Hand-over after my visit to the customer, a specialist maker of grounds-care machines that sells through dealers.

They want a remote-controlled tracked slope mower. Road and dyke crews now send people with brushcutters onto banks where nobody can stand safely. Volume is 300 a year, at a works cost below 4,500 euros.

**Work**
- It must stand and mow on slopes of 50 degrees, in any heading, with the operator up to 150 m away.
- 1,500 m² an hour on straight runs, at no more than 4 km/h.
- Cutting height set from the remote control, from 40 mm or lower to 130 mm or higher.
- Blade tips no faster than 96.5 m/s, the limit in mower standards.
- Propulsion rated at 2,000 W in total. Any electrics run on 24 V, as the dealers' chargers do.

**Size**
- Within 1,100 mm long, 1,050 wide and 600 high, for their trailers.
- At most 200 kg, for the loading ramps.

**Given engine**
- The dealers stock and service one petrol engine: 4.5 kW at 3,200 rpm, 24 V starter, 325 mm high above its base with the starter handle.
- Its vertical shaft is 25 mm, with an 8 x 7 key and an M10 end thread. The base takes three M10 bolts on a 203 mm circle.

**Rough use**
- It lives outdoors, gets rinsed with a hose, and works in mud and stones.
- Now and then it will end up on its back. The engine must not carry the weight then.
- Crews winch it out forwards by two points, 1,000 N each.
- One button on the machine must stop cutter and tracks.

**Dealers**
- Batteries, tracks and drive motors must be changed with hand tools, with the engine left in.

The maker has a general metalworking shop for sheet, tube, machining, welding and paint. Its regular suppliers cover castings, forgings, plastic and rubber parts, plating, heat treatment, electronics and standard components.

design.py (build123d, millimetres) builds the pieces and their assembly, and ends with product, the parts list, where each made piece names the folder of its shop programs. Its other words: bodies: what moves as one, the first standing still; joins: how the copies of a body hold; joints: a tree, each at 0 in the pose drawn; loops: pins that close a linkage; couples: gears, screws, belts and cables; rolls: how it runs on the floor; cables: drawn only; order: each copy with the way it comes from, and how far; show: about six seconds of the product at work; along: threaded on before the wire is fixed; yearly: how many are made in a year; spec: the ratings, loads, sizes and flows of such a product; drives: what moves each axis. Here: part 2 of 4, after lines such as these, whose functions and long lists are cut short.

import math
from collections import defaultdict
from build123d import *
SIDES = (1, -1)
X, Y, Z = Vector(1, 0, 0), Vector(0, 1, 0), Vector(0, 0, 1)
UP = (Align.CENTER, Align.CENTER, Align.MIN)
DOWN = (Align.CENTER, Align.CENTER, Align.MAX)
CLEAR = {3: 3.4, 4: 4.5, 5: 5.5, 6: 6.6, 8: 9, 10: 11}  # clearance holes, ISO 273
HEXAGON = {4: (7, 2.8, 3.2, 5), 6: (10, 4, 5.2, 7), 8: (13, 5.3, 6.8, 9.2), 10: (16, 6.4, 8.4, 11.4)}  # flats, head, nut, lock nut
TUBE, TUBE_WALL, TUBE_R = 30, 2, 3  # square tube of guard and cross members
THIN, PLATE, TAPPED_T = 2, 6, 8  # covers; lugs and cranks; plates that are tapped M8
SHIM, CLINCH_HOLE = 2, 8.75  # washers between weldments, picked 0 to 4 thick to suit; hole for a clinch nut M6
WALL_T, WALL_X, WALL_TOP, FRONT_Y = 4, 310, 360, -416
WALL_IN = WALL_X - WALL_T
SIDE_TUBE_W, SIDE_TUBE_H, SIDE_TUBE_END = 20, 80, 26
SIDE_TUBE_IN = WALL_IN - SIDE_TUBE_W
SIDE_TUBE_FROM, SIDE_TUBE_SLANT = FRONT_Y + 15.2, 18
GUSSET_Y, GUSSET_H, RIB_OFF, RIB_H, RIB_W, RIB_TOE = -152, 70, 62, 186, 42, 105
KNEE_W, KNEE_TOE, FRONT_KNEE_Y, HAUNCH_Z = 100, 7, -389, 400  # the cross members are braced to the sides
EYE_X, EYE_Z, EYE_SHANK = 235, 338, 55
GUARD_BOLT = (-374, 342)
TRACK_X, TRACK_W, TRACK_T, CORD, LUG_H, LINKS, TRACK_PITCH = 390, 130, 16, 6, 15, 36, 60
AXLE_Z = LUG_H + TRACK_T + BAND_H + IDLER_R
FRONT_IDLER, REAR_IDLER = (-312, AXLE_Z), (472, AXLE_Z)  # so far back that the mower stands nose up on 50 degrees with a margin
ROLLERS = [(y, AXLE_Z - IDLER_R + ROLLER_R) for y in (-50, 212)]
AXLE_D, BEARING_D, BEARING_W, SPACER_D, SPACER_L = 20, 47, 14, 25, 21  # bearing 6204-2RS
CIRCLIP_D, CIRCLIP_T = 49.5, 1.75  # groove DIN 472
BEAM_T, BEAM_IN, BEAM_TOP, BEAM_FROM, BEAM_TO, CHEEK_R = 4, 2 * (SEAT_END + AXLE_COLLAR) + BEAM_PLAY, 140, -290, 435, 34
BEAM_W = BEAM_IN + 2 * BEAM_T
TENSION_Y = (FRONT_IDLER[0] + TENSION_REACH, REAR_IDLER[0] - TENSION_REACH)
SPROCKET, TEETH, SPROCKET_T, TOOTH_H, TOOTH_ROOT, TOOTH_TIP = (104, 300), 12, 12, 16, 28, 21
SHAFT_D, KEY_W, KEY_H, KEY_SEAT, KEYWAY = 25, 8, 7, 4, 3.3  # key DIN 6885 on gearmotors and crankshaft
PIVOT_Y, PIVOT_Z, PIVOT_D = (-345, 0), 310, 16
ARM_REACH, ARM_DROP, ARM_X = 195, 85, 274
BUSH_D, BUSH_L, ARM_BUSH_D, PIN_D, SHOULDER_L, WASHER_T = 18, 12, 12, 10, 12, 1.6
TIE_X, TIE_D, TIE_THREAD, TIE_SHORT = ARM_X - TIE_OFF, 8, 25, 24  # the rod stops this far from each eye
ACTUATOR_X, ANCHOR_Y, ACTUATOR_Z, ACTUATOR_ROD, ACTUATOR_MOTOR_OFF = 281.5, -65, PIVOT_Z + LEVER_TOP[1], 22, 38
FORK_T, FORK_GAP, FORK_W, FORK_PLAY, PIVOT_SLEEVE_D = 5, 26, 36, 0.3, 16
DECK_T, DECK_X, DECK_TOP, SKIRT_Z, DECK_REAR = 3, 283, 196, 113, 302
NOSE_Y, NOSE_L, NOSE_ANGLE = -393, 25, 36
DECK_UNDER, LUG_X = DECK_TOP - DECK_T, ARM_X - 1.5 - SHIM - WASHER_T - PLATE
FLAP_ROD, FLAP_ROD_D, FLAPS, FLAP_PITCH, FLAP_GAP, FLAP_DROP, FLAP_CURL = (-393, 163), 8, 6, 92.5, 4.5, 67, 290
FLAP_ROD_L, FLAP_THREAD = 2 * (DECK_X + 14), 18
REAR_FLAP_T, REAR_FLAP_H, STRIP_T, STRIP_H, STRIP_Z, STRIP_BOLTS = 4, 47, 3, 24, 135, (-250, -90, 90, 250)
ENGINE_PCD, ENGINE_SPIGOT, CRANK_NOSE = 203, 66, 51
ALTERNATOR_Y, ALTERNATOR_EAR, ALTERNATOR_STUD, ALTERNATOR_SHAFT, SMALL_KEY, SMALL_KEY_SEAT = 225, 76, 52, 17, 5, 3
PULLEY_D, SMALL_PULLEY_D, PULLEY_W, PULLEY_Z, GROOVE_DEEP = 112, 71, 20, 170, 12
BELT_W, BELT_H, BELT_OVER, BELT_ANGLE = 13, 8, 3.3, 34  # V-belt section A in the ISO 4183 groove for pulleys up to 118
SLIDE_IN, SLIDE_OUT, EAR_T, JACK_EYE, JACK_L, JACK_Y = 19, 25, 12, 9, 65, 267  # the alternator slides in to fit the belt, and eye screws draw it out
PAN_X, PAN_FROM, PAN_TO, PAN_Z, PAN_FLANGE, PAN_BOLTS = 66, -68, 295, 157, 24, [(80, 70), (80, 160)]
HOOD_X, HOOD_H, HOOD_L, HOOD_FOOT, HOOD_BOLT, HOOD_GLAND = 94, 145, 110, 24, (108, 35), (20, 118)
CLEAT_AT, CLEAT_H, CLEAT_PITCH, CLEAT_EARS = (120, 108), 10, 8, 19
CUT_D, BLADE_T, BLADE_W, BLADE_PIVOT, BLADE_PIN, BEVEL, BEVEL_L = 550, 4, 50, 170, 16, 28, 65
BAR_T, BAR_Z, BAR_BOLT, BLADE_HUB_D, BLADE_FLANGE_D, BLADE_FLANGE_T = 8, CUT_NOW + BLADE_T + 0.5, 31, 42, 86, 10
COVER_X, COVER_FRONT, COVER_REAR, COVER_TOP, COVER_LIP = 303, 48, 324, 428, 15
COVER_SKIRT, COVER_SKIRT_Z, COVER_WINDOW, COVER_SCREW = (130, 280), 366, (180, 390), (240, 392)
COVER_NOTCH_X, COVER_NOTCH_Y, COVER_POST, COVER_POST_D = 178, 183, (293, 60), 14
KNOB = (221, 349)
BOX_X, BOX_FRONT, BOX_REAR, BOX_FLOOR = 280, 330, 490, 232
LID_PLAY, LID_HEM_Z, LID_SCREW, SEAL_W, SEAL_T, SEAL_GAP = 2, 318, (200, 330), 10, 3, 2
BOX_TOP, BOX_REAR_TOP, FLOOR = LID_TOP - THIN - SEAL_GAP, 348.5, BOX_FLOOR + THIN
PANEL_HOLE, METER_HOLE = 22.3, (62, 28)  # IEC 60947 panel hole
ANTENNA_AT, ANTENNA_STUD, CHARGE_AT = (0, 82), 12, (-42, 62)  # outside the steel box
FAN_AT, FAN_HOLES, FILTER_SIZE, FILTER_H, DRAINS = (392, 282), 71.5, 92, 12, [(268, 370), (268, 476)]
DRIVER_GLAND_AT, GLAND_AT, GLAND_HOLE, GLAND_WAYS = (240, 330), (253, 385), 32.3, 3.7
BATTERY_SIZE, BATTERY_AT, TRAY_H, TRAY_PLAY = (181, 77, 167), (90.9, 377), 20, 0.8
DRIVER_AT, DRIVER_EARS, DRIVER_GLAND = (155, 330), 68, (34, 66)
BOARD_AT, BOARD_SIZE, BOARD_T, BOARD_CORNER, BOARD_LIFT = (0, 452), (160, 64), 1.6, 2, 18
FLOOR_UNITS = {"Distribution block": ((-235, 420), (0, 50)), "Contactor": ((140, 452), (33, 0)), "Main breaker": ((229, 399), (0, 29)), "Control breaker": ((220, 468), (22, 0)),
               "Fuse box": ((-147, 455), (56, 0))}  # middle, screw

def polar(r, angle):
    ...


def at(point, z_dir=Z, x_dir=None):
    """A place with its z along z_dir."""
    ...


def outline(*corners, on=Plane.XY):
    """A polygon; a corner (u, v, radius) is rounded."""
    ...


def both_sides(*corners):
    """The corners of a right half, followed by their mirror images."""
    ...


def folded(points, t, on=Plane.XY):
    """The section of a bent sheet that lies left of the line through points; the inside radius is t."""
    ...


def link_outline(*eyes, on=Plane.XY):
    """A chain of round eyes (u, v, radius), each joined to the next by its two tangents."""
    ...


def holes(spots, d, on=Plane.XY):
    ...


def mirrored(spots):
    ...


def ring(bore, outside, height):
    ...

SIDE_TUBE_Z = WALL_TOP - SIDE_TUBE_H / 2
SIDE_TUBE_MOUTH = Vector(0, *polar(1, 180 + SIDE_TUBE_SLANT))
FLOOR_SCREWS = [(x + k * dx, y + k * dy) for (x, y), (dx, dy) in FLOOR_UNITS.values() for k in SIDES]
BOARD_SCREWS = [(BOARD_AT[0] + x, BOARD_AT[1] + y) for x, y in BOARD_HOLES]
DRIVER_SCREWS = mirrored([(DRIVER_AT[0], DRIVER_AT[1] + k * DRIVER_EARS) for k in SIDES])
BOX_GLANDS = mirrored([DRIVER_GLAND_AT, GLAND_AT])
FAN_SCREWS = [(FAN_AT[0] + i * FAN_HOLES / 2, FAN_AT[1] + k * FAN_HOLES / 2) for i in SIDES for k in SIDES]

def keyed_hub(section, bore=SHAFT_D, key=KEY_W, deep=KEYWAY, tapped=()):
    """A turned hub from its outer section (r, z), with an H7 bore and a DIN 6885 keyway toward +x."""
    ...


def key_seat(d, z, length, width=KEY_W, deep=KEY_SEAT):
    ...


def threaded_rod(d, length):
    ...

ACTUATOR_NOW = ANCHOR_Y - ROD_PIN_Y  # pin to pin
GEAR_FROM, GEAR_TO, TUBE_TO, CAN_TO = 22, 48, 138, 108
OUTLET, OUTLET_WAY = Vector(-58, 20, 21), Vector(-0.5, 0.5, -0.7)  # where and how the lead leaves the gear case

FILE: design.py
def make_actuator_housing():
    """The rear eye is at the origin, the rod points along +z, and the motor lies at -x."""
    with BuildPart() as housing:
        extrude(link_outline((0, 0, 21), (-ACTUATOR_MOTOR_OFF, 0, 23), on=Plane.XY.offset(GEAR_FROM)), GEAR_TO - GEAR_FROM)
        fillet(housing.edges().group_by(Axis.Z)[0], 3)
        with BuildPart(mode=Mode.SUBTRACT):  # joint of the gear case
            extrude(link_outline((0, 0, 22), (-ACTUATOR_MOTOR_OFF, 0, 24), on=Plane.XY.offset(GEAR_FROM + 15)), 1)
            extrude(link_outline((0, 0, 20), (-ACTUATOR_MOTOR_OFF, 0, 22), on=Plane.XY.offset(GEAR_FROM + 15)), 1, mode=Mode.SUBTRACT)
        with BuildSketch(Plane.XY.offset(GEAR_TO)):
            with Locations((2, 0)):
                RectangleRounded(36, 34, 11)
        extrude(amount=TUBE_TO - GEAR_TO)
        with Locations((0, 0, TUBE_TO)):
            Cylinder(14, 5, align=UP)  # spigot for the wiper cap
        with Locations((-16, 17, GEAR_TO), (-16, -17, GEAR_TO)):
            Cylinder(4, 14, align=UP)  # screw bosses
        with Locations((0, 0, GEAR_FROM / 2)):
            Box(20, FORK_GAP - 0.4, GEAR_FROM)
        with Locations(at((0, 0, 0), Y)):
            Cylinder(10, FORK_GAP - 0.4)
            Cylinder(6.2 / 2, FORK_GAP, mode=Mode.SUBTRACT)
        with Locations(*[at((OUTLET.X, s * OUTLET.Y, OUTLET.Z), (OUTLET_WAY.X, s * OUTLET_WAY.Y, OUTLET_WAY.Z)) for s in SIDES]):
            Cylinder(4.5, 14, align=DOWN)  # cable gland and blank plug
        with Locations((-ACTUATOR_MOTOR_OFF, 0, GEAR_TO)):
            Cylinder(20.5, CAN_TO - GEAR_TO, align=UP)
        with Locations((-ACTUATOR_MOTOR_OFF, 0, CAN_TO)):
            Cylinder(7, 3, align=UP)
        with Locations((0, 0, GEAR_FROM + 6)):
            Cylinder(ACTUATOR_ROD / 2 + 0.1, TUBE_TO, align=UP, mode=Mode.SUBTRACT)
    return housing.part


def make_actuator_cap():
    with BuildPart() as cap:
        with BuildSketch(Plane.XY.offset(TUBE_TO)):
            with Locations((2, 0)):
                RectangleRounded(37, 35, 11.5)
        extrude(amount=9)
        chamfer(cap.edges().group_by(Axis.Z)[-1], 2)
        Hole(ACTUATOR_ROD / 2 + 0.1)
        with Locations((0, 0, TUBE_TO)):
            Cylinder(14, 5, align=UP, mode=Mode.SUBTRACT)
    return cap.part


def make_actuator_rod():
    with BuildPart() as rod:
        with Locations((0, 0, ACTUATOR_NOW + 12)):
            Cylinder(ACTUATOR_ROD / 2, 200, align=DOWN)
        chamfer(rod.edges().group_by(Axis.Z)[-1], 1.5)
        with Locations(at((0, 0, ACTUATOR_NOW), X)):
            Cylinder(PIN_D / 2 + 0.1, 30, mode=Mode.SUBTRACT)
            with Locations((0, 0, 12), (0, 0, -12)):
                Box(28, 28, 4, mode=Mode.SUBTRACT)
    return rod.part


ROD_END_H, ROD_END_THREAD, ROD_END_HEAD, ROD_END_W, ROD_BALL_D, ROD_BALL_W = 36, 16, 22, 9, 15.88, 12  # ISO 12240-4, M8


def make_rod_end():
    with BuildPart() as body:
        Cylinder(ROD_END_HEAD / 2, ROD_END_W, rotation=(90, 0, 0))
        fillet(body.edges().filter_by(GeomType.CIRCLE), 1.3)
        with Locations((0, 0, -ROD_END_H)):
            Cylinder(12.5 / 2, ROD_END_H - 9.5, align=UP)
            add(hexagon(14, 5))
            Cylinder(TIE_D / 2, ROD_END_THREAD, align=UP, mode=Mode.SUBTRACT)
        Sphere(ROD_BALL_D / 2 + 0.03, mode=Mode.SUBTRACT)
    return body.part


def make_rod_end_ball():
    with BuildPart() as ball:
        Sphere(ROD_BALL_D / 2)
        Box(ROD_BALL_D, ROD_BALL_W, ROD_BALL_D, mode=Mode.INTERSECT)
        Cylinder(TIE_D / 2, ROD_BALL_W, rotation=(90, 0, 0), mode=Mode.SUBTRACT)
    return ball.part


# ---------------------------------------------------------------- deck and cutter
CLEAT_SCREWS = [(CLEAT_AT[0] + s * CLEAT_EARS, CLEAT_AT[1]) for s in SIDES]
ENGINE_BOLTS = [polar(ENGINE_PCD / 2, 90 + 120 * k) for k in range(3)]
HOOD_BOLTS = mirrored([(HOOD_BOLT[0], ALTERNATOR_Y + k * HOOD_BOLT[1]) for k in SIDES])


def make_deck():
    """One blank: two skirts with ears for the flap rod, the nose and the rear wall. Skirts and rear wall reach 12 below the blades."""
    inner, front, rear = DECK_X - 2 * DECK_T - 1, NOSE_Y + 7, DECK_REAR - 2 * DECK_T - 3
    tip = (NOSE_Y - polar(NOSE_L, NOSE_ANGLE)[0], DECK_TOP - polar(NOSE_L, NOSE_ANGLE)[1])
    knee = DECK_TOP - 2 * DECK_T - 2
    with BuildPart() as deck:
        extrude(folded([(DECK_REAR, SKIRT_Z), (DECK_REAR, DECK_TOP), (NOSE_Y, DECK_TOP), tip], DECK_T, Plane.YZ), inner, both=True)
        extrude(folded(both_sides((DECK_X, knee), (DECK_X, DECK_TOP)), DECK_T, Plane.XZ.offset(-rear)), rear - front)
        for x in (DECK_X - DECK_T, -DECK_X):
            skirt = outline((rear, knee), (NOSE_Y - 6, knee), (FLAP_ROD[0] - 18, knee - 9, 6), (FLAP_ROD[0] - 18, FLAP_ROD[1] - 16, 14), (FLAP_ROD[0] + 25, FLAP_ROD[1] - 16, 20), (FLAP_ROD[0] + 70, SKIRT_Z, 20), (rear, SKIRT_Z, 8), on=Plane.YZ.offset(x))
            extrude(skirt, DECK_T)
        extrude(holes([FLAP_ROD], FLAP_ROD_D + 0.4, Plane.YZ), DECK_X, both=True, mode=Mode.SUBTRACT)
        extrude(holes([(x, STRIP_Z) for x in STRIP_BOLTS], CLEAR[6], Plane.XZ.offset(-DECK_REAR)), DECK_T, mode=Mode.SUBTRACT)
        with BuildSketch(Plane.XY.offset(DECK_TOP)):
            Circle(ENGINE_SPIGOT / 2 + 0.2)
            with Locations(*ENGINE_BOLTS):
                Circle(CLEAR[10] / 2)
            with Locations(*mirrored(PAN_BOLTS), *HOOD_BOLTS):
                Circle(CLINCH_HOLE / 2)
            with Locations(*CLEAT_SCREWS):
                Circle(CLEAR[4] / 2)
            with Locations((0, ALTERNATOR_Y + (SLIDE_OUT - SLIDE_IN) / 2)):
                SlotCenterToCenter(SLIDE_IN + SLIDE_OUT, 24, rotation=90)
                with GridLocations(2 * ALTERNATOR_EAR, 0, 2, 1):
                    SlotCenterToCenter(SLIDE_IN + SLIDE_OUT + 5, CLEAR[8], rotation=90)  # for the square necks of the clamp bolts
        extrude(amount=-DECK_T, mode=Mode.SUBTRACT)
    return deck.part


LUG_RISE = PIVOT_Z - ARM_DROP - DECK_TOP


def make_deck_lug():
    with BuildPart() as lug:
        extrude(outline(*both_sides((27, -LUG_RISE), (13, 16, 12))), PLATE / 2, both=True)
        Hole(8.2 / 2)
    return lug.part


JACK_Z = EAR_T + JACK_EYE / 2


def make_jack_lug():
    with BuildPart() as lug:
        extrude(outline(*both_sides((11, -JACK_Z), (11, 11, 6))), PLATE / 2, both=True)
        Hole(CLEAR[8] / 2)
    return lug.part


FLAP_W, FLAP_EYE = FLAP_PITCH - FLAP_GAP, FLAP_ROD_D / 2 + 0.3


def make_flap():
    """Hangs from its curled eye, which lies round the x axis."""
    with BuildPart() as flap:
        extrude(outline(*both_sides((FLAP_W / 2, 0), (FLAP_W / 2, -FLAP_DROP, 5)), on=Plane.XZ.offset(FLAP_EYE)), THIN)
        with BuildSketch(Plane.XY):
            with Locations((0, -FLAP_EYE - THIN / 2)):
                Rectangle(FLAP_W, THIN)
        revolve(axis=Axis((0, 0, 0), -X), revolution_arc=FLAP_CURL)
    return flap.part


def make_flap_rod():
    return threaded_rod(FLAP_ROD_D, FLAP_ROD_L)


def strip(height, t):
    """Hangs on the deck's rear wall, with its bolts on the x axis."""
    with BuildPart() as part:
        extrude(outline(*both_sides((DECK_X - 8, STRIP_H / 2, 3), (DECK_X - 8, STRIP_H / 2 - height, 3))), t)
        with Locations(*[(x, 0) for x in STRIP_BOLTS]):
            Hole(CLEAR[6] / 2)
    return part.part


def make_rear_flap():
    """It lies behind the steel wall, and its free edge is too short to fold under it."""
    return strip(REAR_FLAP_H, REAR_FLAP_T)


def make_clamp_strip():
    return strip(STRIP_H, STRIP_T)


def make_belt_guard():
    """A pan under the deck, round both pulleys. It passes over the blade hub."""
    rim, first, last = DECK_UNDER - 1, PAN_BOLTS[0][1] - 20, PAN_BOLTS[1][1] + 20
    with BuildPart() as pan:
        extrude(folded([(PAN_FROM, rim), (PAN_FROM, PAN_Z), (PAN_TO, PAN_Z), (PAN_TO, rim)], THIN, Plane.YZ), PAN_X - 2 * THIN - 1, both=True)
        sides = both_sides((-PAN_X, rim - 5), (-PAN_X, PAN_Z))
        extrude(folded(sides, THIN, Plane.XZ.offset(-PAN_TO + 3 * THIN)), PAN_TO - PAN_FROM - 6 * THIN)
        for s in SIDES:
            flange = [(s * PAN_X, rim - 10), (s * PAN_X, DECK_UNDER - THIN), (s * (PAN_X + PAN_FLANGE), DECK_UNDER - THIN)]
            extrude(folded(flange[::s], THIN, Plane.XZ.offset(-last)), last - first)
        extrude(holes(mirrored(PAN_BOLTS), CLEAR[6], Plane.XY.offset(DECK_UNDER)), -THIN, mode=Mode.SUBTRACT)
        extrude(holes([(0, 0)], BLADE_FLANGE_D + 3, Plane.XY.offset(PAN_Z)), THIN, mode=Mode.SUBTRACT)
    return pan.part


def make_alternator_cover():
    with BuildPart() as hood:
        extrude(folded(both_sides((HOOD_X + HOOD_FOOT, THIN), (HOOD_X, THIN), (HOOD_X, HOOD_H)), THIN, Plane.XZ), HOOD_L / 2, both=True)
        with BuildSketch(Plane.YZ):
            with Locations((0, 55)):
                with GridLocations(14, 0, 6, 1):
                    SlotOverall(70, 6, rotation=90)
        extrude(amount=HOOD_X, both=True, mode=Mode.SUBTRACT)
        extrude(holes([HOOD_GLAND], GLAND_HOLE, Plane.YZ), -HOOD_X, mode=Mode.SUBTRACT)
        extrude(holes([(x, y - ALTERNATOR_Y) for x, y in HOOD_BOLTS], CLEAR[6]), THIN, mode=Mode.SUBTRACT)
    return hood.part


def pulley_section(pitch_d):
    top, middle = pitch_d / 2 + BELT_OVER, PULLEY_W / 2
    root = BELT_W / 2 - GROOVE_DEEP * math.tan(math.radians(BELT_ANGLE / 2))
    return [(top - 0.5, 0), (top, 0.5), (top, middle - BELT_W / 2), (top - GROOVE_DEEP, middle - root), (top - GROOVE_DEEP, middle + root), (top, middle + BELT_W / 2), (top, PULLEY_W - 0.5), (top - 0.5, PULLEY_W)]


SMALL_KEYWAY = SMALL_KEY - SMALL_KEY_SEAT + 0.3


def make_engine_pulley():
    return keyed_hub(pulley_section(PULLEY_D))


def make_alternator_pulley():
    return keyed_hub(pulley_section(SMALL_PULLEY_D), ALTERNATOR_SHAFT, SMALL_KEY, SMALL_KEYWAY)


def make_belt():
    r0, r1 = PULLEY_D / 2, SMALL_PULLEY_D / 2
    low = BELT_W / 2 - BELT_H * math.tan(math.radians(BELT_ANGLE / 2))
    with BuildPart() as belt:
        path = link_outline((0, 0, r0), (0, ALTERNATOR_Y, r1)).wire()
        start, way = path @ 0, path % 0
        out = way.cross(Z) * (1 if way.cross(Z).dot(start - Y * ALTERNATOR_Y / 2) > 0 else -1)
        sweep(outline((BELT_OVER, -BELT_W / 2), (BELT_OVER, BELT_W / 2), (BELT_OVER - BELT_H, low), (BELT_OVER - BELT_H, -low), on=Plane(start, out, way)), path)
    return belt.part


BLADE_HUB_L = PULLEY_Z - BAR_Z - BAR_T
BLADE_HUB_SECTION = [(BLADE_FLANGE_D / 2 - 0.5, 0), (BLADE_FLANGE_D / 2, 0.5), (BLADE_FLANGE_D / 2, BLADE_FLANGE_T - 0.5), (BLADE_FLANGE_D / 2 - 0.5, BLADE_FLANGE_T), (BLADE_HUB_D / 2, BLADE_FLANGE_T), (BLADE_HUB_D / 2, BLADE_HUB_L - 0.5), (BLADE_HUB_D / 2 - 0.5, BLADE_HUB_L)]
BAR_BOLTS = [(0, BAR_BOLT), (0, -BAR_BOLT)]


def make_blade_hub():
    return keyed_hub(BLADE_HUB_SECTION, tapped=BAR_BOLTS)


def make_blade_bar():
    with BuildPart() as bar:
        extrude(link_outline((0, -BLADE_PIVOT, 24), (0, 0, 38), (0, BLADE_PIVOT, 24)), BAR_T)
        with Locations((0, 0), *BAR_BOLTS, (0, BLADE_PIVOT), (0, -BLADE_PIVOT)):
            Hole(10.3 / 2)
    return bar.part


BLADE_L = CUT_D / 2 - BLADE_PIVOT
EDGE_LAND = 0.4


def make_blade():
    """Points along +x from its pivot; its tip is an arc about the pivot, so it stays clear of the skirts as it swings."""
    with BuildPart() as blade:
        extrude(outline((-25, -BLADE_W / 2 + 8, 15), (BLADE_L - BEVEL_L - 8, -BLADE_W / 2 + 8), (BLADE_L - BEVEL_L, -BLADE_W / 2), (BLADE_L, -BLADE_W / 2), (BLADE_L, BLADE_W / 2),
                        (BLADE_L - BEVEL_L, BLADE_W / 2), (BLADE_L - BEVEL_L - 8, BLADE_W / 2 - 8), (-25, BLADE_W / 2 - 8, 15)), BLADE_T)
        Cylinder(BLADE_L - 0.1, BLADE_T, align=UP, mode=Mode.INTERSECT)
        for s in SIDES:
            split(bisect_by=Plane((0, s * BLADE_W / 2, EDGE_LAND), X, (0, -s * math.sin(math.radians(BEVEL)), -math.cos(math.radians(BEVEL)))))
        Hole(BLADE_PIN / 2 + 0.2)
    return blade.part


# ---------------------------------------------------------------- engine: the origin is on its mounting face, the cylinder points to -y
CASE_TOP, CYLINDER_X, CYLINDER_Z, HEAD_Y, SHROUD_TOP, RECOIL_TOP = 150, 32, 131, -219, 261, 301
CRANK_KEY_L, CRANK_KEY_Z, CRANK_SHOULDER = 40, -28, PULLEY_Z + PULLEY_W - DECK_TOP
FILLER, STARTER = (106, 106), (108, -22)
OIL_CAP = at((-150, 34, 226), (-0.42, -0.1, 0.9))
ROPE = Location((-74, 67, 298), (0, 0, 18)) * Rot(15, 0, 0) * Rot(0, 18, 0)  # the rope leaves along its y
RECOIL_EARS = 102
SHROUD_PLAN = both_sides((82, -227, 24), (112, -100, 400), (126, -10, 250), (124, 66, 14), (84, 72, 20), (46, 108, 90))


def make_crankcase():
    with BuildPart() as case:
        revolve(outline((15.2, -DECK_T), (ENGINE_SPIGOT / 2, -DECK_T), (ENGINE_SPIGOT / 2, 0), (72, 0), (72, 16), (80, 40), (86, 42), (86, 52), (78, 54), (78, CASE_TOP), (15.2, CASE_TOP), on=Plane.XZ), Axis.Z)
        for x, y in ENGINE_BOLTS:
            extrude(link_outline((0.6 * x, 0.6 * y, 22), (x, y, 13)), 24)
        with Locations((CYLINDER_X, -140, CYLINDER_Z - 8)):
            Box(70, 150, 52)  # cylinder
        with BuildSketch(*[Plane((CYLINDER_X, y, CYLINDER_Z), X, Y) for y in range(-172, -110, 9)]):
            RectangleRounded(106, 96, 16)
        extrude(amount=3)  # its fins
        with BuildSketch(Plane((CYLINDER_X - 8, HEAD_Y, CYLINDER_Z), X, Y)):
            RectangleRounded(112, 88, 12)
        extrude(amount=40)  # head
        with Locations(*[(CYLINDER_X - 58, HEAD_Y + 20, CYLINDER_Z + z) for z in range(-36, 40, 9)]):
            Box(22, 50, 4.5, mode=Mode.SUBTRACT)
        with Locations(at((-72, -165, CYLINDER_Z - 10), X)):
            Cylinder(14, 80, align=UP)  # exhaust port
        with Locations((*STARTER, 24)):
            Cylinder(27, CASE_TOP - 24, align=UP)  # starter motor with its solenoid
            with Locations((-25, 0, 70)):
                Box(40, 44, 56, align=UP)
        with Locations(*ENGINE_BOLTS):
            Cylinder(5, 22, align=UP, mode=Mode.SUBTRACT)
    return case.part


def make_crankshaft():
    with BuildPart() as shaft:
        revolve(outline((0, 25 - CRANK_NOSE), (5, 25 - CRANK_NOSE), (5, -CRANK_NOSE), (SHAFT_D / 2 - 1, -CRANK_NOSE), (SHAFT_D / 2 - 0.01, 1 - CRANK_NOSE), (SHAFT_D / 2 - 0.01, CRANK_SHOULDER), (15, CRANK_SHOULDER),
                        (15, CASE_TOP + 0.5), (30, CASE_TOP + 0.5), (30, 195), (86, 195), (86, 228), (30, 228), (30, 262), (0, 262), on=Plane.XZ), Axis.Z)
        with Locations((0, 0, 228)):
            with PolarLocations(70, 16):
                Box(32, 2.5, 24, rotation=(0, 0, 25), align=UP)  # fan on the flywheel
        add(key_seat(SHAFT_D, CRANK_KEY_Z, CRANK_KEY_L), mode=Mode.SUBTRACT)
    return shaft.part


def shroud_side(lift=0):
    """The shroud seen from the side, as a solid across the engine."""
    with BuildPart() as side:
        with BuildSketch(Plane.YZ):
            with BuildLine():
                Spline((-240, 216 + lift), (-165, 244 + lift), (-90, SHROUD_TOP - 2 + lift), (-20, SHROUD_TOP + lift), (130, SHROUD_TOP + lift), tangents=((1, 0.42), (1, 0)))
                Polyline((130, SHROUD_TOP + lift), (130, CASE_TOP), (-75, CASE_TOP), (-112, 193), (-240, 193), (-240, 216 + lift))
            make_face()
        extrude(amount=140, both=True)
    return side.part


def make_shroud():
    with BuildPart() as shroud:
        extrude(outline(*SHROUD_PLAN), SHROUD_TOP + 10)
        add(shroud_side(), mode=Mode.INTERSECT)
        chamfer(shroud.faces().sort_by(SortBy.AREA)[-4:].sort_by(Axis.Z)[-1].edges(), 6)
        with BuildPart():  # raised panel, with a chevron sunk in it
            extrude(outline(*both_sides((43, -208, 6), (79, -72))), SHROUD_TOP + 10)
            add(shroud_side(3.5), mode=Mode.INTERSECT)
            extrude(outline(*both_sides((0, -150, 12), (66, -84), (60, -60))), SHROUD_TOP + 10, mode=Mode.SUBTRACT)
            extrude(outline(*both_sides((0, -186, 8), (42, -128), (0, -166, 8))), SHROUD_TOP + 10, mode=Mode.SUBTRACT)
            Cylinder(111, 600, mode=Mode.SUBTRACT)
        for s in SIDES:
            with Locations(*[Location((s * (97 - 2.2 * k), -72 - 12 * k, SHROUD_TOP - 6 - k), (0, 0, -s * 8)) for k in range(3)]):
                Box(20, 3.5, 12, align=UP, mode=Mode.SUBTRACT)  # vents
        Cylinder(92, 600, mode=Mode.SUBTRACT)
        add(make_oil_tube(), mode=Mode.SUBTRACT)
    return shroud.part


def make_recoil_starter():
    foot, top, wall, seat = 101, 80, 3, SHROUD_TOP + 0.3
    with BuildSketch() as sector:
        with Locations((0, 0), *mirrored([(12.5 + 8 * k, 0) for k in range(6)])):
            Rectangle(5, 160)
        Circle(72, mode=Mode.INTERSECT)
        Circle(38, mode=Mode.SUBTRACT)
        Polygon((0, -6), (-130, -81), (130, -81), align=None, mode=Mode.INTERSECT)
    with BuildPart() as window:
        with BuildSketch(Plane.XZ):
            with Locations(*[(90, SHROUD_TOP + 8.2 + 7.5 * k) for k in range(4)]):
                Rectangle(30, 6.3)
        revolve(axis=Axis.Z, revolution_arc=10)
    with BuildPart() as recoil:
        revolve(outline((foot - wall, seat), (106, seat), (106, seat + 4), (foot, seat + 4), (top + 1, RECOIL_TOP, 6), (33, RECOIL_TOP), (32, RECOIL_TOP + 1), (0, RECOIL_TOP + 1),
                        (0, RECOIL_TOP - wall), (top - 1, RECOIL_TOP - wall), on=Plane.XZ), Axis.Z)
        with BuildSketch(Plane.XY.offset(RECOIL_TOP)):
            with PolarLocations(0, 3):
                add(sector.sketch)
        extrude(amount=-wall, mode=Mode.SUBTRACT)
        with Locations(*[Rot(0, 0, 60 * k - 21.5 + 11 * n) for k in (0, 1, 3, 4, 5) for n in range(4)]):
            add(window.part, mode=Mode.SUBTRACT)
        with Locations((0, 0, seat)):
            with PolarLocations(RECOIL_EARS, 6, 30):
                Cylinder(10, 4, align=UP)
                with Locations((0, 0, 4)):
                    Cylinder(7, 30, align=UP, mode=Mode.SUBTRACT)
            with PolarLocations(RECOIL_EARS, 3, 90):
                Cylinder(3.5, 12, align=UP, mode=Mode.SUBTRACT)
        extrude(outline((0, 6, 2), (0, -8), (-12, -24), (-30, -18), (-44, 10), on=Plane(ROPE * Location(Plane.YZ))), 8, both=True)  # rope guide
    return recoil.part


def make_flange_nut():
    """These hold recoil starter and air cleaner."""
    with BuildPart() as nut:
        Cylinder(6.5, 1.5, align=UP)
        with BuildSketch():
            RegularPolygon(4.5, 6, major_radius=False)
        extrude(amount=6.5)
        Cylinder(2.8, 9, align=UP)
    return nut.part


def make_starter_handle():
    with BuildPart() as handle:
        extrude(outline((-25, 33, 3), (-20, 58, 4), (13, 62, 80), (53, 47, 4), (53, 22, 3), (38, 19, 10), (11, 33, 30), on=Plane(ROPE)), 8, both=True)
        fillet(handle.faces().filter_by(Plane(ROPE)).edges(), 2.5)
        with Locations(ROPE * at((0, 0, 0), Y)):
            Cone(5.5, 7, 40, align=UP)
    return handle.part


def make_fuel_tank():
    with BuildPart() as tank:
        extrude(outline(*both_sides((141, 74, 14), (141, 156, 30), (0, 160)), on=Plane.XY.offset(108)), 134)
        fillet(tank.edges().group_by(Axis.Z)[-1] + tank.edges().group_by(Axis.Z)[0], 10)
        with BuildPart(mode=Mode.SUBTRACT):  # moulded waist
            extrude(outline(*both_sides((150, 65), (150, 170)), on=Plane.XY.offset(196)), 12)
            extrude(outline(*both_sides((138, 77, 11), (138, 153, 27), (0, 157)), on=Plane.XY.offset(196)), 12, mode=Mode.SUBTRACT)
        with Locations((*FILLER, 232)):
            Cylinder(26, 20, align=UP)
        with Locations((*FILLER, 252)):  # cap
            Cylinder(29, 28, align=UP)
        fillet(tank.edges().group_by(Axis.Z)[-1], 4)
        with Locations((*FILLER, 280)):
            with PolarLocations(30, 8):
                Box(7, 11, 20, mode=Mode.SUBTRACT)
            Cylinder(17, 3, mode=Mode.SUBTRACT)
            Cylinder(14, 3, align=DOWN)
        extrude(outline(*SHROUD_PLAN, on=Plane.XY.offset(CASE_TOP)), SHROUD_TOP - CASE_TOP, mode=Mode.SUBTRACT)
        Cylinder(78, 2 * CASE_TOP, mode=Mode.SUBTRACT)
    return tank.part


def make_oil_tube():
    foot, top = Vector(-88, 22, 52), (OIL_CAP * Pos(0, 0, -8)).position
    with BuildPart() as tube:
        with Locations(at(foot, top - foot)):
            Cylinder(10, (top - foot).length + 4, align=UP)
        split(bisect_by=Plane(OIL_CAP).offset(-8), keep=Keep.BOTTOM)
        with Locations((0, 0, 40)):
            Cylinder(86, CASE_TOP, align=UP, mode=Mode.SUBTRACT)
    return tube.part


def make_oil_cap():
    with BuildPart() as cap:
        with Locations(OIL_CAP):
            Cylinder(21, 16)
        fillet(cap.edges().filter_by(GeomType.CIRCLE), 2)
        with Locations(OIL_CAP):
            with PolarLocations(22.5, 12):
                Cylinder(3, 20, mode=Mode.SUBTRACT)
    return cap.part


def make_valve_cover():
    face = Plane((CYLINDER_X, HEAD_Y, CYLINDER_Z), X, -Y)
    with BuildPart() as cover:
        with BuildSketch(face):
            RectangleRounded(74, 74, 15)
        extrude(amount=29, taper=6)
        fillet(cover.faces().sort_by(Axis.Y)[0].edges(), 8)
        with BuildSketch(face):
            RectangleRounded(96, 84, 9)
        extrude(amount=2)
        with BuildSketch(face):
            with GridLocations(80, 67, 2, 2):
                RegularPolygon(5, 6, major_radius=False)
        extrude(amount=8)  # its four bolts
        extrude(outline((-27, 10, 2), (27, -2, 2), (27, 3, 2), (-27, 15, 2), on=face.offset(28)), 2)
    return cover.part


def make_muffler():
    with BuildPart() as muffler:
        extrude(outline((-238, 80, 16), (-116, 80, 16), (-116, 185, 16), (-238, 185, 14), on=Plane.YZ.offset(-149)), 63)  # heat shield
        fillet(muffler.faces().sort_by(Axis.X)[0].edges(), 12)
        extrude(outline((-234, 84, 12), (-120, 84, 12), (-120, 182, 13), (-234, 182, 11), on=Plane.YZ.offset(-86)), -6, mode=Mode.SUBTRACT)
        with BuildPart() as can:
            extrude(outline((-226, 92, 18), (-148, 92, 18), (-148, 174, 18), (-226, 174, 18), on=Plane.YZ.offset(-92)), 20)
            fillet(can.faces().sort_by(Axis.X)[-1].edges(), 6)
        with Locations(at((-115, -238, 114), -Y)):
            Cylinder(15, 5, align=UP)  # outlet
            Cylinder(11, 30, mode=Mode.SUBTRACT)
        with Locations(*[(-115, -238, z) for z in (88, 94)]):
            Box(40, 12, 3, mode=Mode.SUBTRACT)
        with Locations(*[(-149, y, 125) for y in range(-215, -130, 16)]):
            Box(6, 6, 56, mode=Mode.SUBTRACT)  # slots in the heat shield
    return muffler.part


AIR_BOX, AIR_BOX_NUTS, AIR_BOX_FACE, CARBURETTOR = ((133, -189), (150, -92)), [(-186, 138), (-150, 120)], 169, (110, -188)


def make_air_cleaner():
    (x0, y0), (x1, y1) = AIR_BOX
    with BuildPart() as box:
        extrude(link_outline((x0, y0, 35), (x1, y1, 33), on=Plane.XY.offset(174)), 62)
        fillet(box.faces().sort_by(Axis.Z)[-1].edges(), 17)
        extrude(link_outline((x0, y0, 37), (x1, y1, 35), on=Plane.XY.offset(166)), 8)
        extrude(link_outline((x0 + 17, y0 + 2, 14), (x1, y1 - 40, 18), on=Plane.XY.offset(108)), 58)  # elbow
        extrude(holes(AIR_BOX_NUTS, 16, Plane.YZ.offset(AIR_BOX_FACE)), -14)
        with Locations(((x0 + x1) / 2, (y0 + y1) / 2, 236)):
            Cylinder(10, 5, align=UP)
            with Locations((0, 0, 5)):
                Cylinder(20, 13, align=UP)  # knob
                with PolarLocations(24, 6):
                    Cylinder(7.5, 13, align=UP, mode=Mode.SUBTRACT)
                with Locations((0, 0, 13)):
                    Cylinder(10, 2, mode=Mode.SUBTRACT)
    return box.part


def make_carburettor():
    with BuildPart() as carburettor:
        with Locations((*CARBURETTOR, 78)):
            Cylinder(21, 28, align=UP)  # float bowl
        fillet(carburettor.edges().group_by(Axis.Z)[0], 8)
        with Locations((*CARBURETTOR, 78)):
            Cylinder(5, 7, align=DOWN)
        with Locations((*CARBURETTOR, 106)):
            Cylinder(24, 5, align=UP)
            Box(22, 40, 42, align=UP)
        with Locations(at((CYLINDER_X + 48, CARBURETTOR[1] - 8, CYLINDER_Z), X)):
            Cylinder(16, 52, align=UP)
        with Locations((*CARBURETTOR, 148)):
            Box(30, 26, 18, align=UP)  # choke actuator
    return carburettor.part


def make_throttle_plate():
    with BuildPart() as plate:
        extrude(folded([(128.5, -6), (128.5, 14), (137, 14)], 1.5, Plane.XY.offset(CASE_TOP + 2)), 213 - CASE_TOP)
        with Locations((126, 2, CASE_TOP + 20)):
            Box(4, 10, 16)
        add(make_shroud(), mode=Mode.SUBTRACT)
    return plate.part


def make_spark_plug_cap():
    with BuildPart() as cap:
        with Locations(at((-28, HEAD_Y - 4, 166), (-0.7, -0.15, -0.7))):
            Cylinder(7, 52, align=UP)
        with Locations(at((-26, HEAD_Y, 166), -Y)):
            Cylinder(8, 14, align=UP)
        add(make_crankcase(), mode=Mode.SUBTRACT)
    return cap.part

def make_alternator():
    with BuildPart() as case:
        revolve(outline((10.2, 0), (52, 0), (60, 12), (60, 44), (57, 44), (57, 68), (60, 68), (60, 102, 6), (44, 106), (42, 126, 3), (0, 126), (0, 40), (10.2, 40), on=Plane.XZ), Axis.Z)
        with BuildSketch():
            SlotCenterToCenter(2 * ALTERNATOR_EAR, 24)
            Circle(10.2, mode=Mode.SUBTRACT)
            with GridLocations(2 * ALTERNATOR_EAR, 0, 2, 1):
                SlotOverall(16, CLEAR[8], mode=Mode.SUBTRACT)
        extrude(amount=EAR_T)
        with Locations((0, 0, 28), (0, 0, 83)):
            with PolarLocations(60, 16, 11.25):
                Box(8, 9, 22, mode=Mode.SUBTRACT)  # cooling slots
        with Locations(*[at((-25, HOOD_GLAND[0] + k * 8, HOOD_GLAND[1]), -X) for k in SIDES]):
            Cylinder(3, ALTERNATOR_STUD - 25, align=UP)  # terminals
    return case.part


SMALL_KEY_L, SMALL_KEY_Z, ALTERNATOR_NOSE = 16, PULLEY_Z + PULLEY_W / 2 + 0.5 - DECK_TOP, PULLEY_Z + 1 - DECK_TOP


def make_alternator_shaft():
    with BuildPart() as shaft:
        revolve(outline((0, ALTERNATOR_NOSE + 18), (4, ALTERNATOR_NOSE + 18), (4, ALTERNATOR_NOSE), (ALTERNATOR_SHAFT / 2 - 0.01, ALTERNATOR_NOSE), (ALTERNATOR_SHAFT / 2 - 0.01, CRANK_SHOULDER), (10, CRANK_SHOULDER), (10, 39.5), (0, 39.5), on=Plane.XZ), Axis.Z)
        add(key_seat(ALTERNATOR_SHAFT, SMALL_KEY_Z, SMALL_KEY_L, SMALL_KEY, SMALL_KEY_SEAT), mode=Mode.SUBTRACT)
    return shaft.part


# ---------------------------------------------------------------- bought electrics
POLE = (70, -26)


def make_battery():
    with BuildPart() as battery:
        Box(*BATTERY_SIZE, align=UP)
        fillet(battery.edges(), 2.5)
        with Locations(*[(x, y, BATTERY_SIZE[2]) for x, y in mirrored([POLE])]):
            Box(12, 12, 5, align=UP)
    return battery.part


def make_driver():
    """A sealed, finned case with two ears. Supply and signals enter the side of its terminal housing, and the motor's cable leaves its top."""
    with BuildPart() as driver:
        Box(100, 120, 30, align=UP)
        with GridLocations(0, 12, 1, 10):
            Box(100, 3, 44, align=UP)
        with Locations((DRIVER_GLAND[0], 0)):
            Box(32, 30, DRIVER_GLAND[1], align=UP)
        Box(30, 2 * DRIVER_EARS + 14, 3, align=UP)
        with GridLocations(0, 2 * DRIVER_EARS, 1, 2):
            Hole(CLEAR[4] / 2)
    return driver.part


def floor_unit(name, size, studs):
    """A case on a flange with two screw holes, and its terminal studs."""
    dx, dy = FLOOR_UNITS[name][1]
    with BuildPart() as unit:
        Box(*size, align=UP)
        fillet(unit.edges().filter_by(Axis.Z), 3)
        with BuildSketch():
            SlotCenterToCenter(2 * (dx + dy), 13, rotation=90 * bool(dy))
        extrude(amount=3)
        with Locations(*[(x, y, size[2]) for x, y in studs]):
            Cylinder(3, STUD_H, align=UP)
        with Locations((dx, dy), (-dx, -dy)):
            Hole(CLEAR[4] / 2)
    return unit.part


UNIT_H, STUD_H = 38, 8
BLOCK_SIZE, CONTACTOR_SIZE, BREAKER_SIZE, SMALL_BREAKER_SIZE = (44, 86, UNIT_H), (52, 46, UNIT_H), (40, 44, UNIT_H), (32, 20, 20)


def make_distribution_block():
    return floor_unit("Distribution block", BLOCK_SIZE, [(x, y) for x in (-11, 11) for y in (-30, -10, 10, 30)])


def make_contactor():
    return floor_unit("Contactor", CONTACTOR_SIZE, [(-15, -8), (15, -8), (0, 15)])


def make_main_breaker():
    return floor_unit("Main breaker", BREAKER_SIZE, [(-6, -13), (-6, 13)])


def make_control_breaker():
    return floor_unit("Control breaker", SMALL_BREAKER_SIZE, [(-8, 0), (8, 0)])


FUSE_BOX_SIZE, FUSE_PITCH, FUSE_ROW = (96, 52, UNIT_H), 24, 14
FUSE_X = {name: (k - 1.5) * FUSE_PITCH for k, name in enumerate(("alternator", "right", "starter", "left"))}


def make_fuse_box():
    """The outputs are at the rear. Three fuses share one input; the alternator's has its own."""
    return floor_unit("Fuse box", FUSE_BOX_SIZE, [(x, FUSE_ROW) for x in FUSE_X.values()] + [(FUSE_X[name], -FUSE_ROW) for name in ("alternator", "left")])


def make_receiver():
    with BuildPart() as receiver:
        Box(46, 28, 15, align=UP)
        fillet(receiver.edges().filter_by(Axis.Z), 3)
    return receiver.part


def make_fan():
    with BuildPart() as fan:
        with BuildSketch():
            RectangleRounded(80, 80, 4)
            Circle(38.2, mode=Mode.SUBTRACT)
            with GridLocations(FAN_HOLES, FAN_HOLES, 2, 2):
                Circle(4.3 / 2, mode=Mode.SUBTRACT)
        extrude(amount=25)
        Cylinder(17.5, 23, align=UP)
        with PolarLocations(27.5, 4, 45):
            Box(23, 3, 3, align=UP)
        with Locations((0, 0, 13)):
            with PolarLocations(26.5, 7):
                Box(20, 20, 1.2, rotation=(40, 0, 0))
    return fan.part


def make_fan_filter():
    """Its louvres open downward, toward +x, and a mat lies behind them."""
    with BuildPart() as cover:
        with BuildSketch():
            RectangleRounded(FILTER_SIZE, FILTER_SIZE, 6)
        extrude(amount=FILTER_H)
        chamfer(cover.edges().group_by(Axis.Z)[-1], 1.5)
        Cylinder(38, 5, align=UP, mode=Mode.SUBTRACT)
        with Locations((3, 0, FILTER_H - 4)):
            with GridLocations(9, 0, 7, 1):
                Box(3.5, 60, 15, rotation=(0, 50, 0), mode=Mode.SUBTRACT)
        with GridLocations(FAN_HOLES, FAN_HOLES, 2, 2):
            Cylinder(4 / 2, FILTER_H - 1.5, align=UP, mode=Mode.SUBTRACT)
    return cover.part


SWITCH_D, SWITCH_THREAD = 29.5, 13


def panel_switch(collar, deep):
    """A 22 mm switch: its collar on z = 0, its thread and contacts behind the panel."""
    with BuildPart() as switch:
        Cylinder(SWITCH_D / 2, collar, align=UP)
        fillet(switch.edges().group_by(Axis.Z)[-1], 1.2)
        Cylinder(11, SWITCH_THREAD, align=DOWN)
        Box(17, 13, deep, align=DOWN)
    return switch.part


STOP_COLLAR, STOP_HEAD_D, STOP_HEAD_H, STOP_RISE, STOP_STEM, STOP_TRAVEL, STOP_DEEP, STOP_BLOCK = 11, 30, 19, 39, 18, 5, 47, (10, 38)


def make_emergency_stop_body():
    with BuildPart() as body:
        add(panel_switch(STOP_COLLAR, SWITCH_THREAD))
        with Locations((0, 0, STOP_COLLAR)):
            Cylinder(STOP_STEM / 2 + 0.15, STOP_TRAVEL + 1, align=DOWN, mode=Mode.SUBTRACT)  # the head's stem slides here
    return body.part


def make_emergency_stop_head():
    with BuildPart() as head:
        with Locations((0, 0, STOP_RISE)):
            Cylinder(STOP_HEAD_D / 2, STOP_HEAD_H, align=DOWN)
        fillet(head.edges().group_by(Axis.Z)[-1], STOP_HEAD_H / 2)
        fillet(head.edges().group_by(Axis.Z)[0], 1.5)
        with Locations((0, 0, STOP_COLLAR - 0.8)):
            Cylinder(STOP_STEM / 2, STOP_HEAD_H, align=UP)
    return head.part


def make_emergency_stop_contacts():
    """Two contact blocks on a coupling; the wires go in at their ends."""
    width, length = STOP_BLOCK
    with BuildPart() as contacts:
        with BuildSketch(Plane.XY.offset(-SWITCH_THREAD)):
            RectangleRounded(SWITCH_D, SWITCH_D, 2)
        extrude(amount=-6)
        with Locations((0, 0, -STOP_DEEP)):
            with GridLocations(width, 0, 2, 1):
                Box(width - 0.3, length, STOP_DEEP - SWITCH_THREAD - 6, align=UP)
            with GridLocations(width, length - 10, 2, 2):
                Cylinder(3.2, 2, mode=Mode.SUBTRACT)
        with Locations((0, 0, 8 - STOP_DEEP)):
            with GridLocations(width, length, 2, 2):
                Box(4.5, 12, 4.5, mode=Mode.SUBTRACT)
    return contacts.part


def make_key_switch():
    with BuildPart() as switch:
        add(panel_switch(12, 42))
        with Locations((0, 0, 12)):
            Box(2, 11, 8, mode=Mode.SUBTRACT)
    return switch.part


def make_start_button():
    return panel_switch(6, 40)


def make_charging_socket():
    return panel_switch(10, 28)


def make_panel_nut():
    with BuildPart() as nut:
        add(ring(22, 29, 6))
        with PolarLocations(14.5, 12):
            Cylinder(1.4, 12, mode=Mode.SUBTRACT)
    return nut.part


def make_meter():
    with BuildPart() as meter:
        Box(METER_HOLE[0] + 8, METER_HOLE[1] + 8, 7, align=UP)
        chamfer(meter.edges().group_by(Axis.Z)[-1], 1.5)
        Box(*METER_HOLE, 16, align=DOWN)
        with Locations((0, 0, 7)):
            Box(48, 18, 2, mode=Mode.SUBTRACT)
        with Locations((METER_HOLE[0] / 2, 0, -THIN - 0.1), (-METER_HOLE[0] / 2, 0, -THIN - 0.1)):
            Box(2, 10, 4, align=DOWN)  # catches
    return meter.part


def make_gland():
    """M32 x 1.5. Its cap squeezes a rubber insert round four cables."""
    with BuildPart() as gland:
        add(hexagon(36, 6))
        Cylinder(16, 10, align=DOWN)
        Cylinder(16, 11, align=UP)
        with Locations((0, 0, 10)):
            add(hexagon(36, 12))
            with Locations((0, 0, 12)):
                Cone(17.5, 12, 8, align=UP)
        with GridLocations(2 * GLAND_WAYS, 2 * GLAND_WAYS, 2, 2):
            Hole(6.6 / 2)
    return gland.part


def flat_nut(m, flats, height):
    with BuildPart() as nut:
        add(hexagon(flats, height))
        Hole(m / 2)
    return nut.part


def make_cable_cleat():
    with BuildPart() as cleat:
        with BuildSketch():
            SlotCenterToCenter(2 * CLEAT_EARS, 14)
        extrude(amount=CLEAT_H)
        with BuildSketch(Plane.XZ):
            with GridLocations(CLEAT_PITCH, 0, 3, 1):
                SlotOverall(12.6, 6.5, rotation=90)
        extrude(amount=7, both=True, mode=Mode.SUBTRACT)
        with GridLocations(2 * CLEAT_EARS, 0, 2, 1):
            Hole(CLEAR[4] / 2)
    return cleat.part


CABLE_TIE_Z, CABLE_TIE, LEAD_D = 404, (3.6, 1.2), 6
LEAD_OFF = COVER_POST_D / 2 + CABLE_TIE[1] + LEAD_D / 2 + 0.2


def make_cable_tie():
    """Drawn in a figure of eight round a cover post, at the origin, and an actuator's lead, toward -x."""
    width, t = CABLE_TIE
    with BuildPart() as tie:
        for place, d in ((Pos(0, 0, -width / 2), COVER_POST_D), (at((-LEAD_OFF, -width / 2, 0), Y), LEAD_D)):
            with Locations(place):
                add(ring(d, d + 2 * t, width))
        with Locations((COVER_POST_D / 2 + t / 2, 0)):
            Box(4.5, 6.4, 6.2, align=(Align.MIN, Align.CENTER, Align.CENTER))
    return tie.part


def make_antenna():
    with BuildPart() as antenna:
        Cylinder(20, 12, align=UP)
        fillet(antenna.edges().group_by(Axis.Z)[-1], 6)
        Cylinder(6, ANTENNA_STUD, align=DOWN)
    return antenna.part


# ---------------------------------------------------------------- standard parts
def hexagon(flats, height):
    with BuildPart() as part:
        with BuildSketch():
            RegularPolygon(flats / 2, 6, major_radius=False)
        extrude(amount=height)
        revolve(outline((0, 0), (flats / 2, 0), (0.6 * flats, 0.06 * flats), (0.6 * flats, height - 0.06 * flats), (flats / 2, height), (0, height), on=Plane.XZ), Axis.Z, mode=Mode.INTERSECT)
    return part.part


def shank(m, length):
    with BuildPart() as part:
        Cylinder(m / 2, length, align=DOWN)
        chamfer(part.edges().group_by(Axis.Z)[0], min(0.6, 0.12 * m))
    return part.part


def socket(flats, top, deep):
    with BuildPart() as part:
        with BuildSketch(Plane.XY.offset(top)):
            RegularPolygon(flats / 2, 6, major_radius=False)
        extrude(amount=-deep)
    return part.part


def make_bolt(m, length):
    with BuildPart() as bolt:
        add(hexagon(*HEXAGON[m][:2]))
        add(shank(m, length))
    return bolt.part


def make_nut(m, height=None, nylon=False):
    flats, _, plain, locking = HEXAGON[m]
    with BuildPart() as nut:
        add(hexagon(flats, height or plain))
        if nylon:
            with Locations((0, 0, plain)):
                Cone(0.47 * flats, 0.4 * flats, locking - plain, align=UP)
        Hole(m / 2)
    return nut.part


def make_cap_screw(m, length):
    head, key = {6: (10, 5), 10: (16, 8)}[m]
    with BuildPart() as screw:
        Cylinder(head / 2, m, align=UP)
        chamfer(screw.edges().group_by(Axis.Z)[-1], m / 12)
        add(shank(m, length))
        add(socket(key, m, 0.55 * m), mode=Mode.SUBTRACT)
    return screw.part


def make_button_screw(m, length):
    head, high = 1.9 * m, 0.55 * m
    with BuildPart() as screw:
        revolve(outline((0, 0), (head / 2, 0), (head / 2, 0.15 * high), (0.45 * head, 0.4 * high), (0.22 * head, high), (0, high), on=Plane.XZ), Axis.Z)
        add(shank(m, length))
        add(socket(m / 2 + 0.5, high, 0.6 * high), mode=Mode.SUBTRACT)
    return screw.part


def make_countersunk_screw():
    with BuildPart() as screw:
        Cone(3, 6.72, 3.72, align=DOWN)
        add(shank(6, 20))
        add(socket(4, 0, 2.5), mode=Mode.SUBTRACT)
    return screw.part


def make_shoulder_screw(length):
    """The shoulder's face is on z = 0, the thread M8 below it."""
    with BuildPart() as screw:
        revolve(outline((0, 0), (PIN_D / 2 - 0.02, 0), (PIN_D / 2 - 0.02, length), (8, length), (8, length + 6.3), (7.3, length + 7), (0, length + 7), on=Plane.XZ), Axis.Z)
        add(shank(8, 17))
        add(socket(5, length + 7, 4.2), mode=Mode.SUBTRACT)
    return screw.part


def make_carriage_bolt():
    with BuildPart() as bolt:
        with Locations((0, 0, -9)):
            Sphere(13.5)
        split(bisect_by=Plane.XY)
        Box(8, 8, 5, align=DOWN)
        add(shank(8, 40))
    return bolt.part


def make_clinch_nut():
    with BuildPart() as nut:
        revolve(outline((3, -0.9), (4.35, -0.9), (4.35, 0), (5.5, 0), (5.5, 4), (3, 4), on=Plane.XZ), Axis.Z)
    return nut.part


def make_blade_bolt():
    with BuildPart() as bolt:
        add(shank(10, 20.5))
        Cylinder(BLADE_PIN / 2, BLADE_T + 0.5, align=UP)
        with Locations((0, 0, BLADE_T + 0.5)):
            Cylinder(14, 2, align=UP)
            add(hexagon(19, 6))
    return bolt.part


def make_rivet_nut():
    with BuildPart() as nut:
        revolve(outline((3.9, 1.5), (6.5, 1.5), (6.5, 0), (4.45, 0), (4.45, -14), (3, -14), (3, -7.5), (3.9, -7.5), on=Plane.XZ), Axis.Z)
    return nut.part


def make_tow_eye():
    with BuildPart() as eye:
        add(shank(10, EYE_SHANK))
        Cylinder(13, 4, align=UP)
        with Locations((0, 0, 4)):
            Cone(12.5, 5, 7, align=UP)
        with Locations(at((0, 0, 26), X)):
            Torus(18.5, 5.5)
    return eye.part


def make_star_knob():
    with BuildPart() as knob:
        with BuildSketch(Plane.XY.offset(11)) as star:
            Circle(23)
            with PolarLocations(26, 7):
                Circle(6.5, mode=Mode.SUBTRACT)
            fillet(star.vertices(), 2.4)
        extrude(amount=11)
        with Locations((0, 0, 22)):
            Cylinder(11, 2, mode=Mode.SUBTRACT)
        Cone(8, 10, 11, align=UP)
        add(shank(8, 16))
    return knob.part


def make_buffer():
    with BuildPart() as buffer:
        revolve(outline((0, 0), (15, 0), (15, 16, 3), (9, 16), (8, 13), (0, 13), on=Plane.XZ), Axis.Z)
        add(shank(6, 16))
    return buffer.part


def make_bush(bore, outside, length):
    """The flange lies above z = 0."""
    with BuildPart() as bush:
        revolve(outline((bore / 2 + 0.03, 1), (outside / 2 + 3, 1), (outside / 2 + 3, 0), (outside / 2, 0), (outside / 2, 1 - length), (bore / 2 + 0.03, 1 - length), on=Plane.XZ), Axis.Z)
    return bush.part


CLEVIS_L, CLEVIS_HOLE = 65, 59


def make_clevis_pin():
    with BuildPart() as pin:
        revolve(outline((0, 4.5), (11, 4.5), (12.5, 3), (12.5, 0), (PIVOT_D / 2, 0), (PIVOT_D / 2, 2 - CLEVIS_L), (PIVOT_D / 2 - 1.2, -CLEVIS_L), (0, -CLEVIS_L), on=Plane.XZ), Axis.Z)
        with Locations(at((0, 0, -CLEVIS_HOLE), X)):
            Cylinder(2, PIVOT_D + 2, mode=Mode.SUBTRACT)
    return pin.part


SPLIT_D, SPLIT_L, SPLIT_EYE_W, SPLIT_EYE_H, SPLIT_LONGER, SPLIT_OPEN = 3.6, 25, 7.1, 8, 4, 60  # ISO 1234, with its legs bent apart


def make_split_pin():
    gap = 0.01 * SPLIT_D  # half the play between the legs
    r = (SPLIT_EYE_W - SPLIT_D) / 2 + gap  # inside of the eye
    h = SPLIT_EYE_H - SPLIT_EYE_W / 2  # its centre
    r_foot = (h * h + gap * gap - r * r) / (2 * (r - gap))
    x, z = (r_foot + gap) * r / (r_foot + r), r_foot * h / (r_foot + r)
    with BuildPart() as pin:
        for side, length in ((1, SPLIT_L + SPLIT_LONGER), (-1, SPLIT_L)):
            with BuildSketch() as section:  # half-round wire, the flat inside
                Circle(SPLIT_D / 2)
                with Locations((side * (gap - SPLIT_D), 0)):
                    Rectangle(2 * SPLIT_D, 2 * SPLIT_D, mode=Mode.SUBTRACT)
            bend, turn = SPLIT_D, math.radians(SPLIT_OPEN)
            x_bent, z_bent = side * (gap + bend - bend * math.cos(turn)), -PIVOT_D - bend * math.sin(turn)
            tail = length - PIVOT_D - bend * turn
            with BuildLine(Plane.XZ) as leg:
                Line((side * gap, 0), (side * gap, -PIVOT_D))
                TangentArc((side * gap, -PIVOT_D), (x_bent, z_bent), tangent=(0, -1))
                Line((x_bent, z_bent), (x_bent + side * tail * math.sin(turn), z_bent - tail * math.cos(turn)))
            sweep(section.sketch, path=leg.line)
        with BuildLine(Plane.XZ) as eye_line:
            foot = TangentArc((-gap, 0), (-x, z), tangent=(0, 1))
            eye = TangentArc((-x, z), (x, z), tangent=foot % 1)
            TangentArc((x, z), (gap, 0), tangent=eye % 1)
        sweep(section.sketch, path=eye_line.line)
    return pin.part


def make_key(length, width=KEY_W, height=KEY_H):
    with BuildPart() as key:
        with BuildSketch():
            SlotOverall(length, width)
        extrude(amount=height)
    return key.part


def make_circlip():
    with BuildPart() as clip:
        add(ring(BEARING_D - 6, CIRCLIP_D, CIRCLIP_T))
        with Locations((BEARING_D / 2, 0)):
            Box(12, 10, 6, mode=Mode.SUBTRACT)
    return clip.part


# ---------------------------------------------------------------- where each copy stands, what holds it, and when it goes in
places, bodies, joins, joints, loops, couples, drives, order = defaultdict(list), defaultdict(list, frame=[]), [], [], [], [], [], []
SIDE_NAME = {1: "left", -1: "right"}  # as the mower drives, toward -y


def put(steps, piece, spots, way=None, travel=40, body="frame", **how):
    """Places copies of a piece and adds their step; without a way, they come along their own z."""
    spots, names = spots if isinstance(spots, list) else [spots], []
    for spot in spots:
        places[piece].append(spot)
        names.append(f"{piece}-{len(places[piece])}")
    bodies[body] += names
    if steps is not None:
        steps.append({"put": list(names), **(how or {"from": [round(v, 4) for v in way or Plane(spots[0]).z_dir], "travel": travel})})
    return names if len(names) > 1 else names[0]


def also(steps, piece, spots, body="frame"):
    """A further part of the unit that the last step brought."""
    names = put(None, piece, spots, body=body)
    steps[-1]["put"] += names if isinstance(names, list) else [names]
    return names


def bring(steps, name, group, way, travel):
    steps += [{"group": name, "steps": group}, {"put": ["@" + name], "from": list(way), "travel": travel}]


def bolted(steps, bolt, nut, spots, way, grip, body="frame", travel=40):
    """Bolts whose heads bear at the spots, and their nuts a grip further in."""
    put(steps, bolt, [at(spot, way) for spot in spots], travel=travel, body=body)
    put(steps, nut, [at(Vector(spot) - way * grip, -way) for spot in spots], travel=14, body=body)


def join(how, piece, *others):
    joins.extend([piece, other, how] for other in others)


def hinge(name, on, point, axis=X, **more):
    joints.append({"name": name, "type": "hinge", "on": on, "moves": name, "at": list(point), "axis": list(axis), **more})


def copies(piece, shape):
    return [spot * shape for spot in places[piece]]


# Every steel screw without a lock nut, other than those of cover and lid, is set with medium threadlocker.
# The chassis is MIG welded in a jig and then coated.
box = put(order, "Box", Pos(0, 0, 0))
for s in SIDES:
    join("weld", box, put(order, "Box end", Pos(s * (BOX_X - THIN / 2), 0, 0), s * X, 20))
    join("weld", box, put(order, "Knob tab", Pos(s * KNOB[0], KNOB[1], BOX_TOP)))
rear_member = put(order, "Rear member", Pos(0, BOX_FRONT + TUBE / 2, BOX_FLOOR - TUBE / 2), -Z)
front_member = put(None, "Front member", Pos(0, FRONT_Y + TUBE / 2, EYE_Z))
join("weld", box, rear_member, put(order, "Battery tray", Pos(0, BATTERY_AT[1], FLOOR), Z, 200))
walls, side_tubes, beams = {}, {}, {}
for s in SIDES:
    side = []
    walls[s] = put(side, "Side wall left" if s > 0 else "Side wall right", Pos(s * WALL_IN, 0, 0))
    side_tubes[s] = put(side, "Side tube", Pos(s * (WALL_IN - SIDE_TUBE_W / 2), 0, SIDE_TUBE_Z), -s * X)
    join("weld", side_tubes[s], put(side, "Tube cap", at((s * (WALL_IN - SIDE_TUBE_W / 2), SIDE_TUBE_FROM, SIDE_TUBE_Z), SIDE_TUBE_MOUTH)), put(side, "Bolt sleeve", at((s * WALL_IN, *GUARD_BOLT), -s * X)))
    beams[s] = put(side, "Track beam", Pos(s * TRACK_X, 0, 0), -Z)
    join("weld", walls[s], side_tubes[s], beams[s], put(side, "Actuator lug", at((s * (WALL_X + TAPPED_T / 2), ANCHOR_Y, ACTUATOR_Z), X), s * X))
    join("weld", walls[s], put(side, "Cover lug", at((s * (COVER_X - THIN - PLATE / 2), *COVER_SCREW), X), Z))
    for piece, y in (("Gusset", GUSSET_Y), ("Rib", SPROCKET[0] - RIB_OFF), ("Rib", SPROCKET[0] + RIB_OFF)):
        join("weld", put(side, piece, at((s * WALL_X, y, BEAM_TOP + WALL_T), -s * Y, s * X), s * X, 140), walls[s], beams[s])
    for c in SIDES:
        lugs = [at((s * TRACK_X + c * BEAM_W / 2, y, AXLE_Z), Y, c * X) for y in TENSION_Y]
        join("weld", beams[s], *put(side, "Tension lug", lugs, path=[[-c * 30, 0, 0], [0, 0, -70]]))
    bring(order, f"{SIDE_NAME[s]} side", side, s * X, 60)
    join("weld", walls[s], box, rear_member)
order.append({"put": [front_member], "from": list(-Y), "travel": 50})
join("weld", front_member, *side_tubes.values(), *put(order, "Eye sleeve", [at((s * EYE_X, FRONT_Y + TUBE_WALL, EYE_Z), Y) for s in SIDES]))
for s in SIDES:
    join("weld", put(order, "Front knee", at((s * SIDE_TUBE_IN, FRONT_KNEE_Y, EYE_Z - TUBE / 2), s * Y, -s * X), -Z), front_member, side_tubes[s])
    join("weld", put(order, "Rear knee", at((s * WALL_IN, BOX_FRONT + TUBE_R + WALL_T / 2, BOX_FLOOR - TUBE), s * Y, -s * X), -s * X), rear_member, walls[s])

# Electrics that are screwed to the box while it is still free all round
join("press", box, *put(order, "Standoff", [Pos(x, y, BOX_FLOOR) for x, y in BOARD_SCREWS], -Z, 15))  # clinched in before the box is welded and coated
join("press", box, *put(order, "Clinch nut", [at((x, BOX_REAR - THIN, z), -Y) for x, z in mirrored([LID_SCREW])]))
put(order, "Gland", [at((x, BOX_FRONT, z), -Y) for x, z in BOX_GLANDS])
put(order, "Gland nut", [at((x, BOX_FRONT + THIN, z), Y) for x, z in BOX_GLANDS], path=[[0, 60, 0], [0, 0, 200]])
put(order, "Control board", Pos(*BOARD_AT, FLOOR + BOARD_LIFT), Z, 200)
put(order, "Screw M3x6", [Pos(x, y, FLOOR + BOARD_LIFT + BOARD_T) for x, y in BOARD_SCREWS], Z, 200)
for s in SIDES:
    put(order, "Fan filter", at((s * BOX_X, *FAN_AT), s * X, -Z), Y, 150)
put(order, "Screw M4x12", [at((THIN - BOX_X, y, z), X) for y, z in FAN_SCREWS], path=[[20, 0, 0], [0, 20, 0], [0, 0, 200]])
put(order, "Fan", at((BOX_X - THIN, *FAN_AT), -X), path=[[-60, 0, 0], [0, 40, 0], [0, 0, 200]])
put(order, "Screw M4x35", [at((BOX_X - THIN - 25, y, z), -X) for y, z in FAN_SCREWS], path=[[-40, 0, 0], [0, 20, 0], [0, 0, 200]])
for name, (middle, _) in FLOOR_UNITS.items():
    put(order, name, Pos(*middle, FLOOR), path=[[0, 0, 80], [0, 420 - middle[1], 0], [0, 0, 140]])
bolted(order, "Screw M4x12", "Lock nut M4", [(x, y, FLOOR + 3) for x, y in FLOOR_SCREWS], Z, THIN + 3, travel=200)
RECEIVER_AT = (THIN - BOX_X, 460, 296)
join("glue", "Box end-2", put(order, "Receiver", at(RECEIVER_AT, X)))  # with foam tape
put(order, "Motor driver", [at((s * DRIVER_AT[0], BOX_FRONT, DRIVER_AT[1]), -Y, s * X) for s in SIDES])
bolted(order, "Screw M4x12", "Lock nut M4", [(x, BOX_FRONT + THIN, z) for x, z in DRIVER_SCREWS], Y, THIN + 3)
put(order, "Cover post", [Pos(x, y, WALL_TOP) for x, y in mirrored([COVER_POST])])
put(order, "Cap screw M6x16", [at((x, y, WALL_TOP - WALL_T), -Z) for x, y in mirrored([COVER_POST])])

# Running gear. One bolt through each wheel draws the cheeks onto its axles.
wheels = {}
WHEEL_PLACES = {"front idler": (FRONT_IDLER, 1), "front roller": (ROLLERS[0], 0), "rear roller": (ROLLERS[1], 0), "rear idler": (REAR_IDLER, -1)}  # middle, and where its tension screws point
